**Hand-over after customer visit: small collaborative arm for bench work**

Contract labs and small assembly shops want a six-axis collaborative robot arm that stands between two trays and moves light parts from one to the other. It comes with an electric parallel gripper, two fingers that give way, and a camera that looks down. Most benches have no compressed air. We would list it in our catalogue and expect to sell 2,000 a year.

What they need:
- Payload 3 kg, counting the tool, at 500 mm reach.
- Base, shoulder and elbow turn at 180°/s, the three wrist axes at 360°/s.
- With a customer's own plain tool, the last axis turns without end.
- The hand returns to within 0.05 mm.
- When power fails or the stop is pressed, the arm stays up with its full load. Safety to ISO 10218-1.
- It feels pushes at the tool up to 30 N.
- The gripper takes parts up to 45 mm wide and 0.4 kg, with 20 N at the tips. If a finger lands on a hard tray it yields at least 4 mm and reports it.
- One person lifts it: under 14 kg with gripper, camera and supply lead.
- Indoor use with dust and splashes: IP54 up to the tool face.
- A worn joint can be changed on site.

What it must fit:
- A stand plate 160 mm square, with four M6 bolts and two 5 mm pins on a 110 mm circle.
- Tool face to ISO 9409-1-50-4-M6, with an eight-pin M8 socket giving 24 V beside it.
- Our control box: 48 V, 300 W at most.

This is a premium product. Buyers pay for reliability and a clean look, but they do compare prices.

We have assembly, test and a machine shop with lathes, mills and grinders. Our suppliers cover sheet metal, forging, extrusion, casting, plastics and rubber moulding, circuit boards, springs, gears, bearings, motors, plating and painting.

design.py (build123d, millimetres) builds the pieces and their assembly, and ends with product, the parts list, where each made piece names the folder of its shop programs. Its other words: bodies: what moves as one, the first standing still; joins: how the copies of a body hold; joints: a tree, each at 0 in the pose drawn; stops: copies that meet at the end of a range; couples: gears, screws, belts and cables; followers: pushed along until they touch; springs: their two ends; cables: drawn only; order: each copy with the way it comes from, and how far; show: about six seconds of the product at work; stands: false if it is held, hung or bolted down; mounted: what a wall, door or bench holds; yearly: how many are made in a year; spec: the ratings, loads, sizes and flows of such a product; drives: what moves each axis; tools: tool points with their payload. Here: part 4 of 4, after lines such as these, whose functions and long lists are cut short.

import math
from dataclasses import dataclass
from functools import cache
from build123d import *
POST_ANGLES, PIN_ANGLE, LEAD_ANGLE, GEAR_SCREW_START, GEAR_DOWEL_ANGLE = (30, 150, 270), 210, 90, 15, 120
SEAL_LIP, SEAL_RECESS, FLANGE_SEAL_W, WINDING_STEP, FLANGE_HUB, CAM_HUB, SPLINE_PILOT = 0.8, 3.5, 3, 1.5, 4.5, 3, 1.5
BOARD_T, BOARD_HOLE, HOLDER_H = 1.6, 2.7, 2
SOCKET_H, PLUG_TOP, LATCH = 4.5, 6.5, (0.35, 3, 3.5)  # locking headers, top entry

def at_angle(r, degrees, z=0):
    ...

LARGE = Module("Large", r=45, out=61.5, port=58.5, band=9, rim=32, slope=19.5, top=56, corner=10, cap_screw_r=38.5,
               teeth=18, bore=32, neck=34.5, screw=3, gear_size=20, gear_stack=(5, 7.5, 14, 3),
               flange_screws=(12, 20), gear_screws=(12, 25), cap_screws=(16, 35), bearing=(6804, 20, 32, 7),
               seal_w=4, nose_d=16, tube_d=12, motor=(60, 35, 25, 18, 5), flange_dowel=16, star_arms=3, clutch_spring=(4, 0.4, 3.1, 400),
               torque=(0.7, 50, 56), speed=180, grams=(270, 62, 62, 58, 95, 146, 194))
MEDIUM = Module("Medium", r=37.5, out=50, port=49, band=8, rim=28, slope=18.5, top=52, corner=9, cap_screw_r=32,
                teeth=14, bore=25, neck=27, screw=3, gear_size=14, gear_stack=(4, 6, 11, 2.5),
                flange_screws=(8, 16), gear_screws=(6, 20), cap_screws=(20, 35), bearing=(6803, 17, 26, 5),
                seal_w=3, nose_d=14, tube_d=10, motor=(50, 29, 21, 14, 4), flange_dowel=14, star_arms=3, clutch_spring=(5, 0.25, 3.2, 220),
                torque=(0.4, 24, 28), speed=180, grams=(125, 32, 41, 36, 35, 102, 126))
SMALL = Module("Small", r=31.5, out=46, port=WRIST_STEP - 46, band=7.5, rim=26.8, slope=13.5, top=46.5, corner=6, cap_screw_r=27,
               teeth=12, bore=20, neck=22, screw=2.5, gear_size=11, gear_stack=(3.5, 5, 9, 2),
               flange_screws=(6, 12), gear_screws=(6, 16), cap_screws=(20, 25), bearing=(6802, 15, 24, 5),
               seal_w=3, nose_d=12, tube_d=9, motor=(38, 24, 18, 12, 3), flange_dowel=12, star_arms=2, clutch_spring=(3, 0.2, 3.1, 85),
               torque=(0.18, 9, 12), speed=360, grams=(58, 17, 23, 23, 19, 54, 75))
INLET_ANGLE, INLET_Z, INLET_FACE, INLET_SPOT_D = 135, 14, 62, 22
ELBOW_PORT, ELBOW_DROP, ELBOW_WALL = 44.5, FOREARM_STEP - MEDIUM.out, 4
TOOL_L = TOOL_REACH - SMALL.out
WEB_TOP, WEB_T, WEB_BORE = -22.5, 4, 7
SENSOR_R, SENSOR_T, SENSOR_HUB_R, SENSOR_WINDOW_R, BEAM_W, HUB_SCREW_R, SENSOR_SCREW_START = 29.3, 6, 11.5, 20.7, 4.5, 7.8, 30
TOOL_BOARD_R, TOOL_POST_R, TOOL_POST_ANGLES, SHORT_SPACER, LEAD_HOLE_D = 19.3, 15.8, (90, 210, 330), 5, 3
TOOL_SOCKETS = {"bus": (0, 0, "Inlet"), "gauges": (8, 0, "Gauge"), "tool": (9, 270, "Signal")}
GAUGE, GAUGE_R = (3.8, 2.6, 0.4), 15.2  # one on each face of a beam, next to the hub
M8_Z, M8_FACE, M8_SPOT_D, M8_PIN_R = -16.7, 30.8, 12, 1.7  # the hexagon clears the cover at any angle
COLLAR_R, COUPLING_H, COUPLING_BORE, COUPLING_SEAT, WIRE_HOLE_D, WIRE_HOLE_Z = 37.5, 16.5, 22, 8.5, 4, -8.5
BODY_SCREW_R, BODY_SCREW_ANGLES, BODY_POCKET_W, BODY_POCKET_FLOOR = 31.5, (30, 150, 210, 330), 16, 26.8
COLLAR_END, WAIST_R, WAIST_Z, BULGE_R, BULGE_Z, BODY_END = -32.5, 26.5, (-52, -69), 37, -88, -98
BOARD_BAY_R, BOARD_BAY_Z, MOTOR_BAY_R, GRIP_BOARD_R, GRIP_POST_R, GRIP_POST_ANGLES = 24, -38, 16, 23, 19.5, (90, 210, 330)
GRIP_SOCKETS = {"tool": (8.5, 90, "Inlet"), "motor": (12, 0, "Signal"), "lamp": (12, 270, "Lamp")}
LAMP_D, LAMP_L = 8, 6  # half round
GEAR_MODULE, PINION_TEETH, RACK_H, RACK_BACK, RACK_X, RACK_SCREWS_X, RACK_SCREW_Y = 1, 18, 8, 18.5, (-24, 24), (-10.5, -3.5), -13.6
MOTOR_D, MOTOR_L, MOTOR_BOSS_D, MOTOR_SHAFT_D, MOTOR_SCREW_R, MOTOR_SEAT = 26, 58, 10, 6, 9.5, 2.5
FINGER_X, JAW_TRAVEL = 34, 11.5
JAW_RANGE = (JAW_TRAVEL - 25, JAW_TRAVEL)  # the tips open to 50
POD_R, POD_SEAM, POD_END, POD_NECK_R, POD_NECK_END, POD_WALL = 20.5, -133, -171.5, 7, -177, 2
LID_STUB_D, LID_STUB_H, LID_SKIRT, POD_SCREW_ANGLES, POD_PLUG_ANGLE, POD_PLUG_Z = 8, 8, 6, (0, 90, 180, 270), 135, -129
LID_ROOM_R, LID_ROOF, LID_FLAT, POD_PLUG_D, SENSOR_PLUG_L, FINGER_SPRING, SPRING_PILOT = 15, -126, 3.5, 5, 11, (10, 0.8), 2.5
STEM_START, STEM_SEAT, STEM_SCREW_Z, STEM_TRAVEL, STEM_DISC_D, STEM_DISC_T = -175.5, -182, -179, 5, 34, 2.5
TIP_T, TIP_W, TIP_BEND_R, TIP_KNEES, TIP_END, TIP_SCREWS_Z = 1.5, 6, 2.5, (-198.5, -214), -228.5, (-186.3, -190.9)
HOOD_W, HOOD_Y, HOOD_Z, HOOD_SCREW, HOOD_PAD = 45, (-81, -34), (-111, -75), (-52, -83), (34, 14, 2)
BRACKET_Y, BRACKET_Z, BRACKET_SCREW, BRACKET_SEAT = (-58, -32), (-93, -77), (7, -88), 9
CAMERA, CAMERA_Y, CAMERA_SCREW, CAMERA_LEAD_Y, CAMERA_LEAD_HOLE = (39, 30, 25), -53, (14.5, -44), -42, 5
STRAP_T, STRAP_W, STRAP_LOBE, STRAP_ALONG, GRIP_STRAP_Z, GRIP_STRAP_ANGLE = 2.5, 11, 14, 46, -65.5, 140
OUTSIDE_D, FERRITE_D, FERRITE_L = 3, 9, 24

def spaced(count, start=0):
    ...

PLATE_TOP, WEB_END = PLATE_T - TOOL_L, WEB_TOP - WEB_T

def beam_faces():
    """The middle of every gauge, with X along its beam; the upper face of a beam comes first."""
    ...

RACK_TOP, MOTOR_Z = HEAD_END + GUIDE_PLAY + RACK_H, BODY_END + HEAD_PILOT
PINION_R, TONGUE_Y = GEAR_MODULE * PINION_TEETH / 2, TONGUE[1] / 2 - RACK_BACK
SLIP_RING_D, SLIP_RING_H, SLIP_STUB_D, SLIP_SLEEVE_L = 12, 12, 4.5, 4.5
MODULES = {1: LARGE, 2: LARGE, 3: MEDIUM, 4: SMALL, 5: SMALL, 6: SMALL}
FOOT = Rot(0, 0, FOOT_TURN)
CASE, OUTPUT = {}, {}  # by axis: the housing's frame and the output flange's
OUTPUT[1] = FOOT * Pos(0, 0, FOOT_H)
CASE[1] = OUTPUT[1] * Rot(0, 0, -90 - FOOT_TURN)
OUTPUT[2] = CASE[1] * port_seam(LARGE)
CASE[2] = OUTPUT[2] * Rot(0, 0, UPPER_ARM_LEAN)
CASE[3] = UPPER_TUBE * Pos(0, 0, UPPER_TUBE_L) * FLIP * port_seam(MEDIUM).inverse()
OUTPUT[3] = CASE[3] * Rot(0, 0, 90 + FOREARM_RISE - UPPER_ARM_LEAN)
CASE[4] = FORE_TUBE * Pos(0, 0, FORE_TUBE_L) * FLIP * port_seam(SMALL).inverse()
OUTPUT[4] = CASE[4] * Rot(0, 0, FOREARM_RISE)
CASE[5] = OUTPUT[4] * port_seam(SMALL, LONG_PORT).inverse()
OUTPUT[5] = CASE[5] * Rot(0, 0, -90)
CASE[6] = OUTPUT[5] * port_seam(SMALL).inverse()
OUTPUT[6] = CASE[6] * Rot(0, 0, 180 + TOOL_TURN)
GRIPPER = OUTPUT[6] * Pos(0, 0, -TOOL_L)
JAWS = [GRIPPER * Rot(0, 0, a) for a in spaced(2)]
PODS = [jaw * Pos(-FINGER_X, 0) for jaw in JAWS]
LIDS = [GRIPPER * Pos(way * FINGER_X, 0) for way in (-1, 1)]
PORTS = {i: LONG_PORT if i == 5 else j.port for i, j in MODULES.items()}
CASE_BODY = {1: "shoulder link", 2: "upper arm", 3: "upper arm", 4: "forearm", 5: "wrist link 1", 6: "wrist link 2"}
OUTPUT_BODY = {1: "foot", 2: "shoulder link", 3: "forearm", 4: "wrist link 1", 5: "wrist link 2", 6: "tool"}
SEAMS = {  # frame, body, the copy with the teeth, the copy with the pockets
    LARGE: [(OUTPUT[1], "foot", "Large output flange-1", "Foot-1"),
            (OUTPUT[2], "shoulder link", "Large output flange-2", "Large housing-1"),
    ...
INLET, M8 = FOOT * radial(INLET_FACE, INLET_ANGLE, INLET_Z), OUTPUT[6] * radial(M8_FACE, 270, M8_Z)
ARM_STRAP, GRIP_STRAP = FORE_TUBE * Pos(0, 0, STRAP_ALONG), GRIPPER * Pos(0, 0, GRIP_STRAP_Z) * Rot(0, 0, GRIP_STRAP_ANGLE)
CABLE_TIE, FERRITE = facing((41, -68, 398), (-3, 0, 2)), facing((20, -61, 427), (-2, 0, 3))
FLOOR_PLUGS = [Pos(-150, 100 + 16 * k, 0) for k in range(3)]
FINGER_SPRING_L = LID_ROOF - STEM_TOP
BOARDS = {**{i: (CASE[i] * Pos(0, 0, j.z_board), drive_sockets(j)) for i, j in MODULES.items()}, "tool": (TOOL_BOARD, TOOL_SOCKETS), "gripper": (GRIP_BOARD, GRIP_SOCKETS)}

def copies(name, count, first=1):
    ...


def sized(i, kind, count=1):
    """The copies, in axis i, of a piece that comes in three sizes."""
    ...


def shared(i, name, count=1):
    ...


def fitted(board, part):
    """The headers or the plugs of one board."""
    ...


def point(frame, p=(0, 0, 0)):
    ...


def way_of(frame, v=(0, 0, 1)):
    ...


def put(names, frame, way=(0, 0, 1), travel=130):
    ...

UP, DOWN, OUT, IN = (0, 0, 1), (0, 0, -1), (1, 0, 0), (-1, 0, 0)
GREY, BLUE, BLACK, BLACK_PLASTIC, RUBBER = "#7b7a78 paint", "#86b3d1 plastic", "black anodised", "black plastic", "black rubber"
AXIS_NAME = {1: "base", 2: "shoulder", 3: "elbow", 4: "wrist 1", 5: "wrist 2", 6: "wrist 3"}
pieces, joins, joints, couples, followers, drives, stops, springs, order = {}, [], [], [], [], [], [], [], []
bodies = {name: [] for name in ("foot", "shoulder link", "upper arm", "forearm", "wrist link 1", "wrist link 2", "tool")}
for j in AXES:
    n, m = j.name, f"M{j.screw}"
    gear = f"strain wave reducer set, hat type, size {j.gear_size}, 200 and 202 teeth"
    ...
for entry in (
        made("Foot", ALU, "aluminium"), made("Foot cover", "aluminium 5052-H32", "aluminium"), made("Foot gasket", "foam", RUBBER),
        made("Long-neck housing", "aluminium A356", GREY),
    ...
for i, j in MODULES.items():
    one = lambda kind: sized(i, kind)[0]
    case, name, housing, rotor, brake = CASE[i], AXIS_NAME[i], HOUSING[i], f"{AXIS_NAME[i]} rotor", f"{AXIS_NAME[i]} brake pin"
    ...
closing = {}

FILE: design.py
for j, seams in SEAMS.items():
    for k, (frame, body, toothed, pocketed) in enumerate(seams):
        halves, screws = copies(f"{j.name} clamp half", 2, 2 * k + 1), copies(f"{j.name} clamp screw", 2, 2 * k + 1)
        ring, band = f"{j.name} sliding ring-{k + 1}", f"{j.name} seam band-{k + 1}"
        bodies[body] += [*halves, *screws, ring, band]
        joins += [[half, flange, "clamp"] for half in halves for flange in (toothed, pocketed)]
        closing[j, k] = [*[put([c], frame, (0, way, 0), 55) for pair in (halves, screws) for c, way in zip(pair, (1, -1))],
                         {"put": [ring], "in_place": "opened"}, {"put": [band], "in_place": "opened"}]

# ---- Links, tool flange and gripper
bodies["foot"] += ["Foot-1", "Foot gasket-1", "Foot cover-1", *copies("Foot cover screw", 4), "Base connector-1", *copies("Lead plug", 3)]
bodies["upper arm"] += ["Upper arm tube-1"]
bodies["forearm"] += ["Elbow piece-1", "Forearm tube-1", "Strap-1", "Cable tie-1", "Ferrite sleeve-1"]
bodies["wrist link 2"] += ["Slip ring case-1"]
bodies["tool"] += [*[c for name, count in {
    "Slip ring rotor": 1, "Slip ring sleeve": 1, "Flange body": 1, "Sensing body": 1, "Strain gauge": 16, "Hub screw": 4, "Sensor screw": 4, "Tool plate": 1, "O-ring": 1, "Tool board": 1,
    "Short spacer": 6, "Locating dowel": 4, "Tool connector": 1, "Tool plug": 1, "Tool dowel": 1, "Coupling": 1, "Coupling screw": 4, "Connector cover": 1, "Cover screw": 2,
    "Gripper body": 1, "Body screw": 4, "Gripper board": 1, "Lamp": 1, "Guide head": 1, "Gear motor": 1, "Motor screw": 2, "Guide plate": 1, "Head screw": 4,
    "Camera bracket": 1, "Bracket screw": 2, "Camera": 1, "Camera screw": 2, "Camera hood": 1, "Hood screw": 2, "Camera grommet": 1}.items() for c in copies(name, count)],
    *[c for board in ("tool", "gripper") for part in ("header", "plug") for c in fitted(board, part)], *copies("Board screw", 6, 19), "Strap-2"]
bodies["pinion"] = ["Pinion-1", "Gear motor shaft-1"]
joins += [*[[plug, header, "snap"] for board in BOARDS for plug, header in zip(fitted(board, "plug"), fitted(board, "header"))],
          *[[c, f"{board.capitalize()} board-1", "solder"] for board in ("tool", "gripper") for c in fitted(board, "header")],
          *[[c, seat, "press"] for c, seat in zip(copies("Locating dowel", 4), ("Sensing body-1", "Tool plate-1", "Gripper body-1", "Gripper body-1"))],
          *[[c, "Sensing body-1", "glue"] for c in copies("Strain gauge", 16)], ["Slip ring case-1", "Small cable holder-3", "glue"],
          *[["Slip ring sleeve-1", c, "press"] for c in ("Slip ring rotor-1", "Small cable tube-3")],
          ["Tool plug-1", "Tool connector-1", "press"],  # locked by its M8 coupling nut
          ["Sensing body-1", "Tool plate-1", "glue"],  # flange sealant under the screwed rim closes the four M6 holes
          ["Tool dowel-1", "Coupling-1", "press"],
          ["Camera grommet-1", "Camera bracket-1", "press"], ["Lamp-1", "Gripper body-1", "glue"],
          ["Pinion-1", "Gear motor shaft-1", "glue"], ["Strap-1", "Forearm tube-1", "tie"], ["Strap-2", "Gripper body-1", "tie"]]
# Racks, channels and pinion are greased.
GRIP_TURN = math.degrees(JAW_TRAVEL / PINION_R)
joints.append({"name": "grip", "type": "hinge", "on": "tool", "moves": "pinion", "at": point(GRIPPER, (0, 0, MOTOR_Z)), "axis": way_of(GRIPPER),
               "range": [math.degrees(end / PINION_R) for end in JAW_RANGE]})
drives.append({"joint": "grip", "by": ["Gear motor-1", "Gear motor shaft-1"], "rated": 0.6, "peak": 0.7, "speed": 480, "brake": True})
for k, side in enumerate(("left", "right"), 1):
    jaw, finger, pod, lid = f"{side} jaw", f"{side} finger", PODS[k - 1], f"Finger lid-{k}"
    bodies[jaw] = [*[f"{name}-{k}" for name in ("Rack", "Finger carrier", "Lock screw", "Finger lid", "Proximity sensor", "Sensor plug", "Finger cup", "Finger spring", "Spline nut")],
                   *shared(k, "Carrier screw", 2), *shared(k, "Cup screw", 4)]
    bodies[finger] = [*[f"{name}-{k}" for name in ("Spline shaft", "Finger disc", "Disc screw", "Finger stem", "Stem screw", "Fingertip")], *shared(k, "Tip screw", 2)]
    joins += [[f"Spline nut-{k}", f"Finger cup-{k}", "glue"], [f"Finger stem-{k}", f"Spline shaft-{k}", "glue"]]
    joins += [[f"Proximity sensor-{k}", lid, "glue"], [f"Sensor plug-{k}", f"Proximity sensor-{k}", "press"]]  # the plug latches
    joints += [{"name": jaw, "type": "slide", "on": "tool", "moves": jaw, "at": point(JAWS[k - 1], (0, RACK_SCREW_Y, RACK_TOP - RACK_H / 2)),
                "axis": way_of(pod, OUT), "range": list(JAW_RANGE)},
               {"name": finger, "type": "slide", "on": jaw, "moves": finger, "at": point(pod, (0, 0, POD_END)), "axis": way_of(pod), "range": [0, STEM_TRAVEL]}]
    couples.append({"follows": jaw, "drive": "grip", "ratio": JAW_TRAVEL / GRIP_TURN, "between": [f"Rack-{k}", "Pinion-1"]})
    stops += [{"joint": jaw, "at": JAW_RANGE[0], "between": [f"Finger carrier-{k}", "Guide plate-1"]},
              {"joint": jaw, "at": JAW_RANGE[1], "between": [f"Fingertip-{k}", f"Fingertip-{3 - k}"]},
              {"joint": finger, "at": 0, "between": [f"Finger disc-{k}", f"Spline nut-{k}"]}, {"joint": finger, "at": STEM_TRAVEL, "between": [f"Finger disc-{k}", lid]}]
    springs.append({"copy": f"Finger spring-{k}", "from": [jaw, point(pod, (0, 0, LID_ROOF))], "to": [finger, point(pod, (0, 0, LID_ROOF - FINGER_SPRING_L))]})
    order.append({"group": f"{side} cup", "steps": [
        {"put": [f"Finger cup-{k}"]}, put([f"Spline nut-{k}", f"Spline shaft-{k}"], pod), put([f"Finger disc-{k}"], pod), put([f"Disc screw-{k}"], pod),
        put([f"Finger stem-{k}"], pod, DOWN), put([f"Stem screw-{k}"], pod, OUT, 15)]})
    order.append({"group": finger, "steps": [
        {"put": [lid]}, put([f"Proximity sensor-{k}"], pod, DOWN), put([f"Sensor plug-{k}"], GRIPPER, at_angle(1, POD_PLUG_ANGLE), 20),
        put([f"Finger spring-{k}"], pod, DOWN), put([f"@{side} cup"], pod, DOWN),
        *[put([c], pod, at_angle(1, a), 15) for c, a in zip(shared(k, "Cup screw", 4), POD_SCREW_ANGLES)],
        put([f"Fingertip-{k}"], pod, DOWN, 30), put(shared(k, "Tip screw", 2), pod, IN, 15)]})

below, above, ahead = (lambda *names, way=way, travel=70: put(list(names), GRIPPER, way, travel) for way in (DOWN, UP, (0, -1, 0)))
order += [
    {"group": "tool board", "steps": [{"put": ["Tool board-1"]}, above(*fitted("tool", "header"))]},
    {"group": "gripper board", "steps": [{"put": ["Gripper board-1"]}, above(*fitted("gripper", "header"))]},
    {"group": "gauged hub", "steps": [{"put": ["Sensing body-1"]}, above("Locating dowel-1"),
                                      *[side(*copies("Strain gauge", 16)[k::4]) for k, side in enumerate((above, above, below, above))]]},
    {"group": "coupling", "steps": [{"put": ["Coupling-1"]}, above("Tool dowel-1")]},
    {"group": "force sensor", "steps": [{"put": ["Tool plate-1"]}, above("O-ring-1"), above("Locating dowel-2"), above("@gauged hub"), above(*copies("Sensor screw", 4))]},
    {"group": "tool flange", "steps": [{"put": ["Flange body-1"]}, below("@force sensor"), above(*copies("Hub screw", 4)), ahead("Tool connector-1"),
                                       above(*copies("Short spacer", 3)), above("@tool board"), above(*shared(7, "Board screw", 3)),
                                       above(*fitted("tool", "plug"))]},
    {"group": "jaw drive", "steps": [{"put": ["Guide head-1"]}, above("Gear motor-1", "Gear motor shaft-1"), below(*copies("Motor screw", 2)), below("Pinion-1")]},
    {"group": "gripper", "steps": [{"put": ["Gripper body-1"]}, above(*copies("Locating dowel", 2, 3)),
                                   below("@jaw drive"), below(*copies("Rack", 2)), below("Guide plate-1"), below(*copies("Head screw", 4)),
                                   below(*copies("Finger carrier", 2)), below(*copies("Carrier screw", 4)), above(*copies("Short spacer", 3, 4)), above("@gripper board"),
                                   above(*shared(8, "Board screw", 3)), above("Lamp-1"), above(*fitted("gripper", "plug"))]},
    {"group": "camera", "steps": [{"put": ["Camera bracket-1"]}, below("Camera-1"), above(*copies("Camera screw", 2))]},
    {"put": ["Foot-1"]}, put(["Base connector-1"], INLET, UP, 30), *[put(names, FOOT, DOWN, 20) for names in (["Foot gasket-1"], ["Foot cover-1"], copies("Foot cover screw", 4))]]
for name, j, k, way in (("@base joint", LARGE, 0, UP), ("@shoulder joint", LARGE, 1, UP), ("Upper arm tube-1", LARGE, 2, UP), ("@elbow joint", MEDIUM, 0, DOWN),
                        ("Elbow piece-1", MEDIUM, 1, DOWN), ("Forearm tube-1", SMALL, 0, UP), ("@wrist 1 joint", SMALL, 1, DOWN), ("@wrist 2 joint", SMALL, 2, DOWN),
                        ("@wrist 3 joint", SMALL, 3, DOWN), ("@tool flange", SMALL, 4, DOWN)):
    order += [put([name], SEAMS[j][k][0], way, 30), *closing[j, k]]
for i in MODULES:
    order += [put(names, CASE[i], UP, 50) for names in (fitted(i, "plug"), [f"@{AXIS_NAME[i]} cap"], sized(i, "cap screw", 2) + sized(i, "rear cap screw"))]
order += [below("@coupling"), below(*copies("Coupling screw", 4)), ahead("Tool plug-1"), ahead("Connector cover-1"), ahead(*copies("Cover screw", 2)),
          below("@gripper"),
          *[{"put": [c], "path": [[0, 0, -26], [20 * v for v in way_of(GRIPPER, (at_angle(1, a)[0], 0, 0))]]} for c, a in zip(copies("Body screw", 4), BODY_SCREW_ANGLES)],
          below("@left finger"), below("@right finger"), *[put([c], jaw, IN, 20) for c, jaw in zip(copies("Lock screw", 2), JAWS)],
          ahead("@camera"), ahead(*copies("Bracket screw", 2)), ahead("Camera hood-1"), *[put([c], jaw, IN, 20) for c, jaw in zip(copies("Hood screw", 2), JAWS)],
          above("Camera grommet-1", travel=20), {"put": ["Ferrite sleeve-1"], "in_place": "threaded"},
          {"put": [*copies("Strap", 2), "Cable tie-1"], "in_place": "wound"}, put(copies("Lead plug", 3), FOOT, UP, 20)]


# ---- Wiring
def run(body, frame, *points):
    return [[body, point(frame, p), way_of(frame, heading)] for p, heading in points]


def back(path):
    return [[body, p, [-v for v in heading]] for body, p, heading in path[::-1]]


def arch(x0, x1, y, z, r):
    """Up from x0, over, and down at x1."""
    way = math.copysign(1, x1 - x0)
    return [((x0, y, z), UP), ((x0 + way * r, y, z + r), (way, 0, 0)), ((x1 - way * r, y, z + r), (way, 0, 0)), ((x1, y, z), DOWN)]


def through_tube(i, y):
    """From a drive board down the cable tube, in which the wires twist, to the output seam."""
    j = MODULES[i]
    return (run(CASE_BODY[i], CASE[i], *arch(-j.socket_r, 0, y, j.z_parts + PLUG_TOP, WIRE_BEND), ((0, y, j.z_ring), DOWN))
            + run(OUTPUT_BODY[i], OUTPUT[i], ((0, y, 2), DOWN)))


def through_port(i, y):
    """From a drive board down beside the motor and out of the side port."""
    j = MODULES[i]
    return run(CASE_BODY[i], CASE[i], *arch(j.socket_r, j.wire_r, y, j.z_parts + PLUG_TOP, WIRE_BEND), ((j.wire_r, y, j.out + 8), DOWN),
               ((j.wire_r + 8, y, j.out), OUT), ((PORTS[i] - 2, y, j.out), OUT))


def hanging(body, *points, frame=Pos()):
    """A slack cable through points; the first and the last only give its heading."""
    return run(body, frame, *[(p, Vector(b) - Vector(a)) for a, p, b in zip(points, points[1:], points[2:])])


# Rails and loads:
#   48 V, 6.3 A lasting (300 W) and 10 A for a second, fused in the control box, by the base connector, whose shell earths the foot;
#   the red and black wires (0.75 mm2) loop from board to board, with the RS-485 pair (white) and the two stop lines (yellow).
#   As far as the elbow's board each pole has two wires of one length and two 6.5 A contacts: 3.2 A lasting and 5 A peak in each.
#   Beyond it one wire and one contact a pole feed wrists and tool, which the controller holds to 3 A lasting and 5 A peak together.
#   Stop line 1, 48 V 0.5 A, is the only feed of the six brake solenoids (144 ohm). In turn each board's switch gives its coil the full 48 V for 0.1 s,
#   which pulls with over 1 N against the spring's 0.4 N, and then a fifth of the voltage, which holds the seated plunger against 0.9 N.
#   The coil's leads are soldered to the board.
#   Stop line 2, 48 V 0.1 A, is the only feed of the six gate drivers; each has 10 uF, which it empties within 50 ms.
#   The stop button is on the pendant: the control box's two safety relays open both stop lines and the 48 V feed. No motor can feed a stop line,
#   so every pin rises and every bridge is off, whatever the controllers do. Each controller measures both lines and the rail.
#   Braking energy goes to the control box's absorber, on the arm's side of the relay; each drive board also has 47 uF and a 51 V suppressor.
#   On each drive board: 3.3 V 0.15 A from a step-down converter, for controller, transceiver and the three encoder readers that are soldered to it.
#   Each motor (5.7 A peak in the large joints, 3.8 A in the others; 39 to 44 V of back-EMF at full speed): three half bridges on its drive board,
#   each with a shunt that is read in both directions, by the motor lead.
#   Tool board, past the slip ring: 3.3 V and a converter for the gauge lead. Opposite gauges of a beam make a half bridge, neighbouring beams are fed
#   the other way round, and each reading is the difference of two beams: a full bridge of four gauges. For the M8 connector a switched 24 V 0.6 A,
#   two digital inputs, two digital outputs and RS-485. The 12 V setting and the analogue use of the RS-485 pins are left out
#   Gripper board, by the tool lead: an H bridge with a shunt for the gear motor (0.42 A; its limit of 0.49 A gives 20 N at the tips), a switch for its brake (63 mA)
#   and inputs for its encoder, by two flat leads; an output for the lamp, with its lead.
#   Camera and finger sensors: 5 V 0.5 A each over USB, by the three outside cables.
# The wires go through the tubes with bare crimp contacts, which then click into the plugs.
WIRE_D, PAIR_D, WIRE_BEND, LEAD_D, LEAD_BEND = 1.5, 1.1, 5, 1, 3.4
HARNESS = ((-1.95, WIRE_D, "red rubber"), (-0.4, WIRE_D, RUBBER), (0.95, PAIR_D, "white rubber"), (2.1, PAIR_D, "yellow rubber"))
SECOND_PAIR = ((-3.5, WIRE_D, "red rubber"), (3.45, WIRE_D, RUBBER))
top, tool_plug = SMALL.z_parts + PLUG_TOP, WEB_TOP + SHORT_SPACER + BOARD_T + PLUG_TOP
cables = []
for y, d, finish in HARNESS + SECOND_PAIR:
    cables += [{"d": d, "finish": finish, "through": path} for path in (
        run("foot", FOOT * Rot(0, 0, INLET_ANGLE), ((INLET_FACE - 7, -y, INLET_Z), IN), ((25, -y, INLET_Z), IN), ((0, -y, INLET_Z + 25), UP)) + back(through_tube(1, y)),
        through_port(1, -y) + back(through_tube(2, y)),
        through_port(2, -y) + back(through_port(3, y)))]
for y, d, finish in HARNESS:
    cables += [{"d": d, "finish": finish, "through": path} for path in (
        through_tube(3, y) + run("forearm", OUTPUT[3], ((0, y, 30 - ELBOW_DROP), DOWN), ((30, y, -ELBOW_DROP), OUT)) + back(through_port(4, y)),
        through_tube(4, y) + back(through_port(5, -y)),
        through_tube(5, y) + back(through_port(6, -y)))]
for y, _, finish in HARNESS[:3]:  # the stop lines end at the last drive board
    cables += [{"d": LEAD_D, "finish": finish, "through": path} for path in (
        run("wrist link 2", CASE[6], ((-SMALL.socket_r, y, top), UP), ((4 - SMALL.socket_r, y, top + 4), OUT), ((-SLIP_RING_D / 2, y, top + 4), OUT)),
        run("tool", OUTPUT[6], ((0, y + 0.5, SMALL.z_tube - SLIP_SLEEVE_L), DOWN), ((0, y + 0.5, tool_plug), DOWN)))]
for i, j in MODULES.items():
    lead = j.z_stack + j.stack + 1.6
    cables.append({"d": LEAD_D, "finish": "blue rubber", "through": run(  # a flat lead with three cores
        CASE_BODY[i], CASE[i] * Rot(0, 0, LEAD_ANGLE), *arch(j.socket_r, j.wire_r, 0, j.z_parts + PLUG_TOP, LEAD_BEND), ((j.wire_r, 0, lead + LEAD_BEND), DOWN),
        ((j.wire_r - LEAD_BEND, 0, lead), IN), ((j.stator_r - WINDING_STEP - 0.6, 0, lead), IN))})
plug_top, lamp_z, gauge_z = BOARD_T + PLUG_TOP, -COUPLING_H - LAMP_D / 4, PLATE_TOP + SENSOR_T + GAUGE[2] / 2
grip_top, tool_r, lamp_r = BOARD_BAY_Z + SHORT_SPACER + plug_top, GRIP_SOCKETS["tool"][0], GRIP_SOCKETS["lamp"][0]
FRONT = Rot(0, 0, 270)
round_edge = [*[((0, y, 0.3), (0, 1, 0)) for y in (GAUGE[1] / 2, BEAM_W / 2 - 0.3)], *[((0, BEAM_W / 2 + 0.3, z), DOWN) for z in (-0.3, (GAUGE[1] - BEAM_W) / 2)]]

cables += [{"d": d, "finish": RUBBER, "through": run("tool", frame, *path)} for d, frame, path in (
    (LEAD_D, OUTPUT[6], [*arch(TOOL_SOCKETS["gauges"][0], TOOL_POST_R, 0, tool_plug, LEAD_BEND), ((TOOL_POST_R, 0, gauge_z + GAUGE[2] / 2), DOWN)]),
    # A flat lead from beam to beam, and thin ones round each beam from gauge to gauge
    *[(0.3, OUTPUT[6], [(at_angle(GAUGE_R - 1, start + a, gauge_z), at_angle(1, start + a + 90)) for a in (5, 45, 85)]) for start in spaced(4)[:3]],
    *[(0.15, OUTPUT[6] * face, round_edge) for k, face in enumerate(beam_faces()) if k % 4 != 2],
    (LEAD_D, OUTPUT[6] * FRONT, [*arch(TOOL_SOCKETS["tool"][0], 16.5, 0, tool_plug, LEAD_BEND), ((16.5, 0, M8_Z + M8_PIN_R + LEAD_BEND), DOWN),
                                 *[((r, 0, M8_Z + M8_PIN_R), OUT) for r in (16.5 + LEAD_BEND, M8_FACE - 7)]]),
    (2, GRIPPER * FRONT, [((M8_FACE + 10, 0, TOOL_L + M8_Z - 4.3), DOWN), ((36, 0, WIRE_HOLE_Z + 7), DOWN), ((29, 0, WIRE_HOLE_Z), IN),
                          ((7 - tool_r, 0, WIRE_HOLE_Z), IN), ((-tool_r, 0, WIRE_HOLE_Z - 7), DOWN), ((-tool_r, 0, grip_top), DOWN)]),
    *[(LEAD_D, GRIPPER, [*arch(GRIP_SOCKETS["motor"][0], 0, y, grip_top, LEAD_BEND), ((0, y, MOTOR_Z + MOTOR_L), DOWN)]) for y in (-1, 1)],
    *[(LEAD_D, GRIPPER * FRONT, [((lamp_r, y, grip_top), UP), ((lamp_r + lamp_z - grip_top, y, lamp_z), OUT), ((COLLAR_R - LAMP_L, y, lamp_z), OUT)]) for y in (-1, 1)])]

# The add-on cables: from the finger sensors and the camera, under both straps, and down behind the foot.
# Their slack serves the work at the trays, not the wrists' whole ranges.
plug_exit = at_angle(POD_R + 7, POD_PLUG_ANGLE, POD_PLUG_Z + 3.8)
for k, (start, sag, loop, drop) in enumerate((
        (run("right jaw", LIDS[1], (plug_exit, UP)) + hanging("tool", (14, 19, -125), (8, 33, -115), (-3, 41, -92), (-17, 22, -68), frame=GRIPPER),
         [(207, -131, 352), (171, -122, 367), (129, -105, 375), (84, -86, 381)],
         [*[point(FERRITE, (0, 0, s * FERRITE_L / 2)) for s in (-1, 0, 1)], (4, -56, 452), (-1, -45, 474), (10, -25, 484), (26, -4, 468)],
         [(52, 12, 398), (41, 16, 365), (23, 30, 315), (1, 48, 247), (-16, 60, 194), (-38, 80, 86), (-80, 96, 12)]),
        (run("left jaw", LIDS[0], (plug_exit, UP)) + hanging("tool", (-54, 19, -125), (-47, 20, -99), (-30, 19, -78), (-22, 18, -68), frame=GRIPPER),
         [(203, -134, 350), (159, -113, 367), (116, -96, 372), (79, -80, 377)], [(19, -71, 419), (-2, -64, 443), (-14, -48, 462), (-6, -22, 464), (12, 0, 452)],
         [(49, 16, 398), (39, 20, 365), (19, 34, 315), (-5, 52, 247), (-21, 64, 194), (-45, 88, 84), (-84, 112, 12)]),
        (run("tool", GRIPPER, ((0, CAMERA_LEAD_Y, BRACKET_Z[0]), UP), ((0, CAMERA_LEAD_Y, HOOD_Z[1]), UP))
         + hanging("tool", (0, -42, -70), (-12, -32, -67.5), (-28, -13, -68), (-33, 4, -76), (-27, 16, -77), frame=GRIPPER),
         [(199, -140, 343), (173, -130, 338), (139, -116, 329), (109, -103, 336), (81, -90, 360)], [(19, -74, 410), (-1, -68, 429), (-13, -52, 449), (-4, -28, 458), (8, 5, 448)],
         [(45, 20, 398), (32, 24, 372), (4, 32, 335), (-21, 42, 307), (-37, 52, 257), (-54, 66, 161), (-68, 92, 52), (-95, 126, 8)]))):
    side = (k - 1) * (OUTSIDE_D + 0.1)
    under, end = WAIST_R + 0.6 * OUTSIDE_D, point(FLOOR_PLUGS[k], (15, 0, 3.5))
    cables.append({"d": OUTSIDE_D, "finish": RUBBER, "through": [
        *start, *run("tool", GRIP_STRAP, ((under, side, 0), UP), ((under, side, STRAP_W), UP)),
        *hanging("forearm", point(GRIP_STRAP, (under, side, STRAP_W + 4)), *sag, point(CABLE_TIE)), *run("forearm", CABLE_TIE, ((side, 0, -6), UP), ((side, 0, 6), UP)),
        *hanging("forearm", point(CABLE_TIE), *loop, point(ARM_STRAP, (under, side, -25))),
        *run("forearm", ARM_STRAP, ((under, side, 0), UP), ((under, side, STRAP_W), UP), ((under + 6 + side, 14, STRAP_W + 13), (0.3, 1, 0)), ((under + 10 + side, 27, STRAP_W), DOWN)),
        *hanging("foot", point(ARM_STRAP, (under + 10, 27, STRAP_W)), *drop, end), ["foot", end, list(IN)]]})


def reach(lean, rise):
    """Joint values that lean the upper arm forward and lower the forearm, with the tool kept upright."""
    return {"shoulder": -lean, "elbow": lean - rise, "wrist 1": -rise}


product = {
    "name": "Six-axis collaborative robot arm, 3 kg, with gripper and camera",
    "yearly": 2000,
    "pieces": pieces, "bodies": bodies, "joins": joins, "joints": joints, "couples": couples, "followers": followers, "drives": drives, "stops": stops,
    "springs": springs, "cables": cables, "order": order,
    # The arm's rating counts whatever tool it carries; these fingers hold 0.4 kg by friction
    "tools": [{"on": "Tool plate-1", "at": point(GRIPPER), "payload_kg": 3}, {"on": "Fingertip-1", "at": point(GRIPPER, (0, 0, TIP_END + 2)), "payload_kg": 0.4}],
    "stands": False, "mounted": ["Foot-1"],
    "show": [{"move": {**reach(14, 30), "grip": -GRIP_TURN}, "seconds": 1.1}, {"move": {"grip": GRIP_TURN - 15}, "seconds": 0.4}, {"move": reach(0, 0), "seconds": 0.9},
             {"move": {"base": -55, "wrist 2": 30, "wrist 3": 60}, "seconds": 1.2}, {"move": {**reach(14, 30), "wrist 2": 0}, "seconds": 1},
             {"move": {"grip": 0}, "seconds": 0.4}, {"move": {**reach(0, 0), "base": 0, "wrist 3": 0}, "seconds": 1.4}],
    # IP54 is the arm's, up to the tool face; the gripper's slots are open.
    "spec": {"grams": 12500, "volts": 48, "watts": 300, "ip": 54, "mates": [["Tool plate-1", "PCD 50"], ["Foot-1", "PCD 110"]],
             "loads": [*[{"joint": AXIS_NAME[i], "newton_metres": j.torque[2]} for i, j in MODULES.items()],
                       {"on": "Fingertip-1", "newtons": 20, "way": way_of(PODS[0], IN), "at": point(GRIPPER, (-JAW_TRAVEL, 0, TIP_END + 2))}]},
}
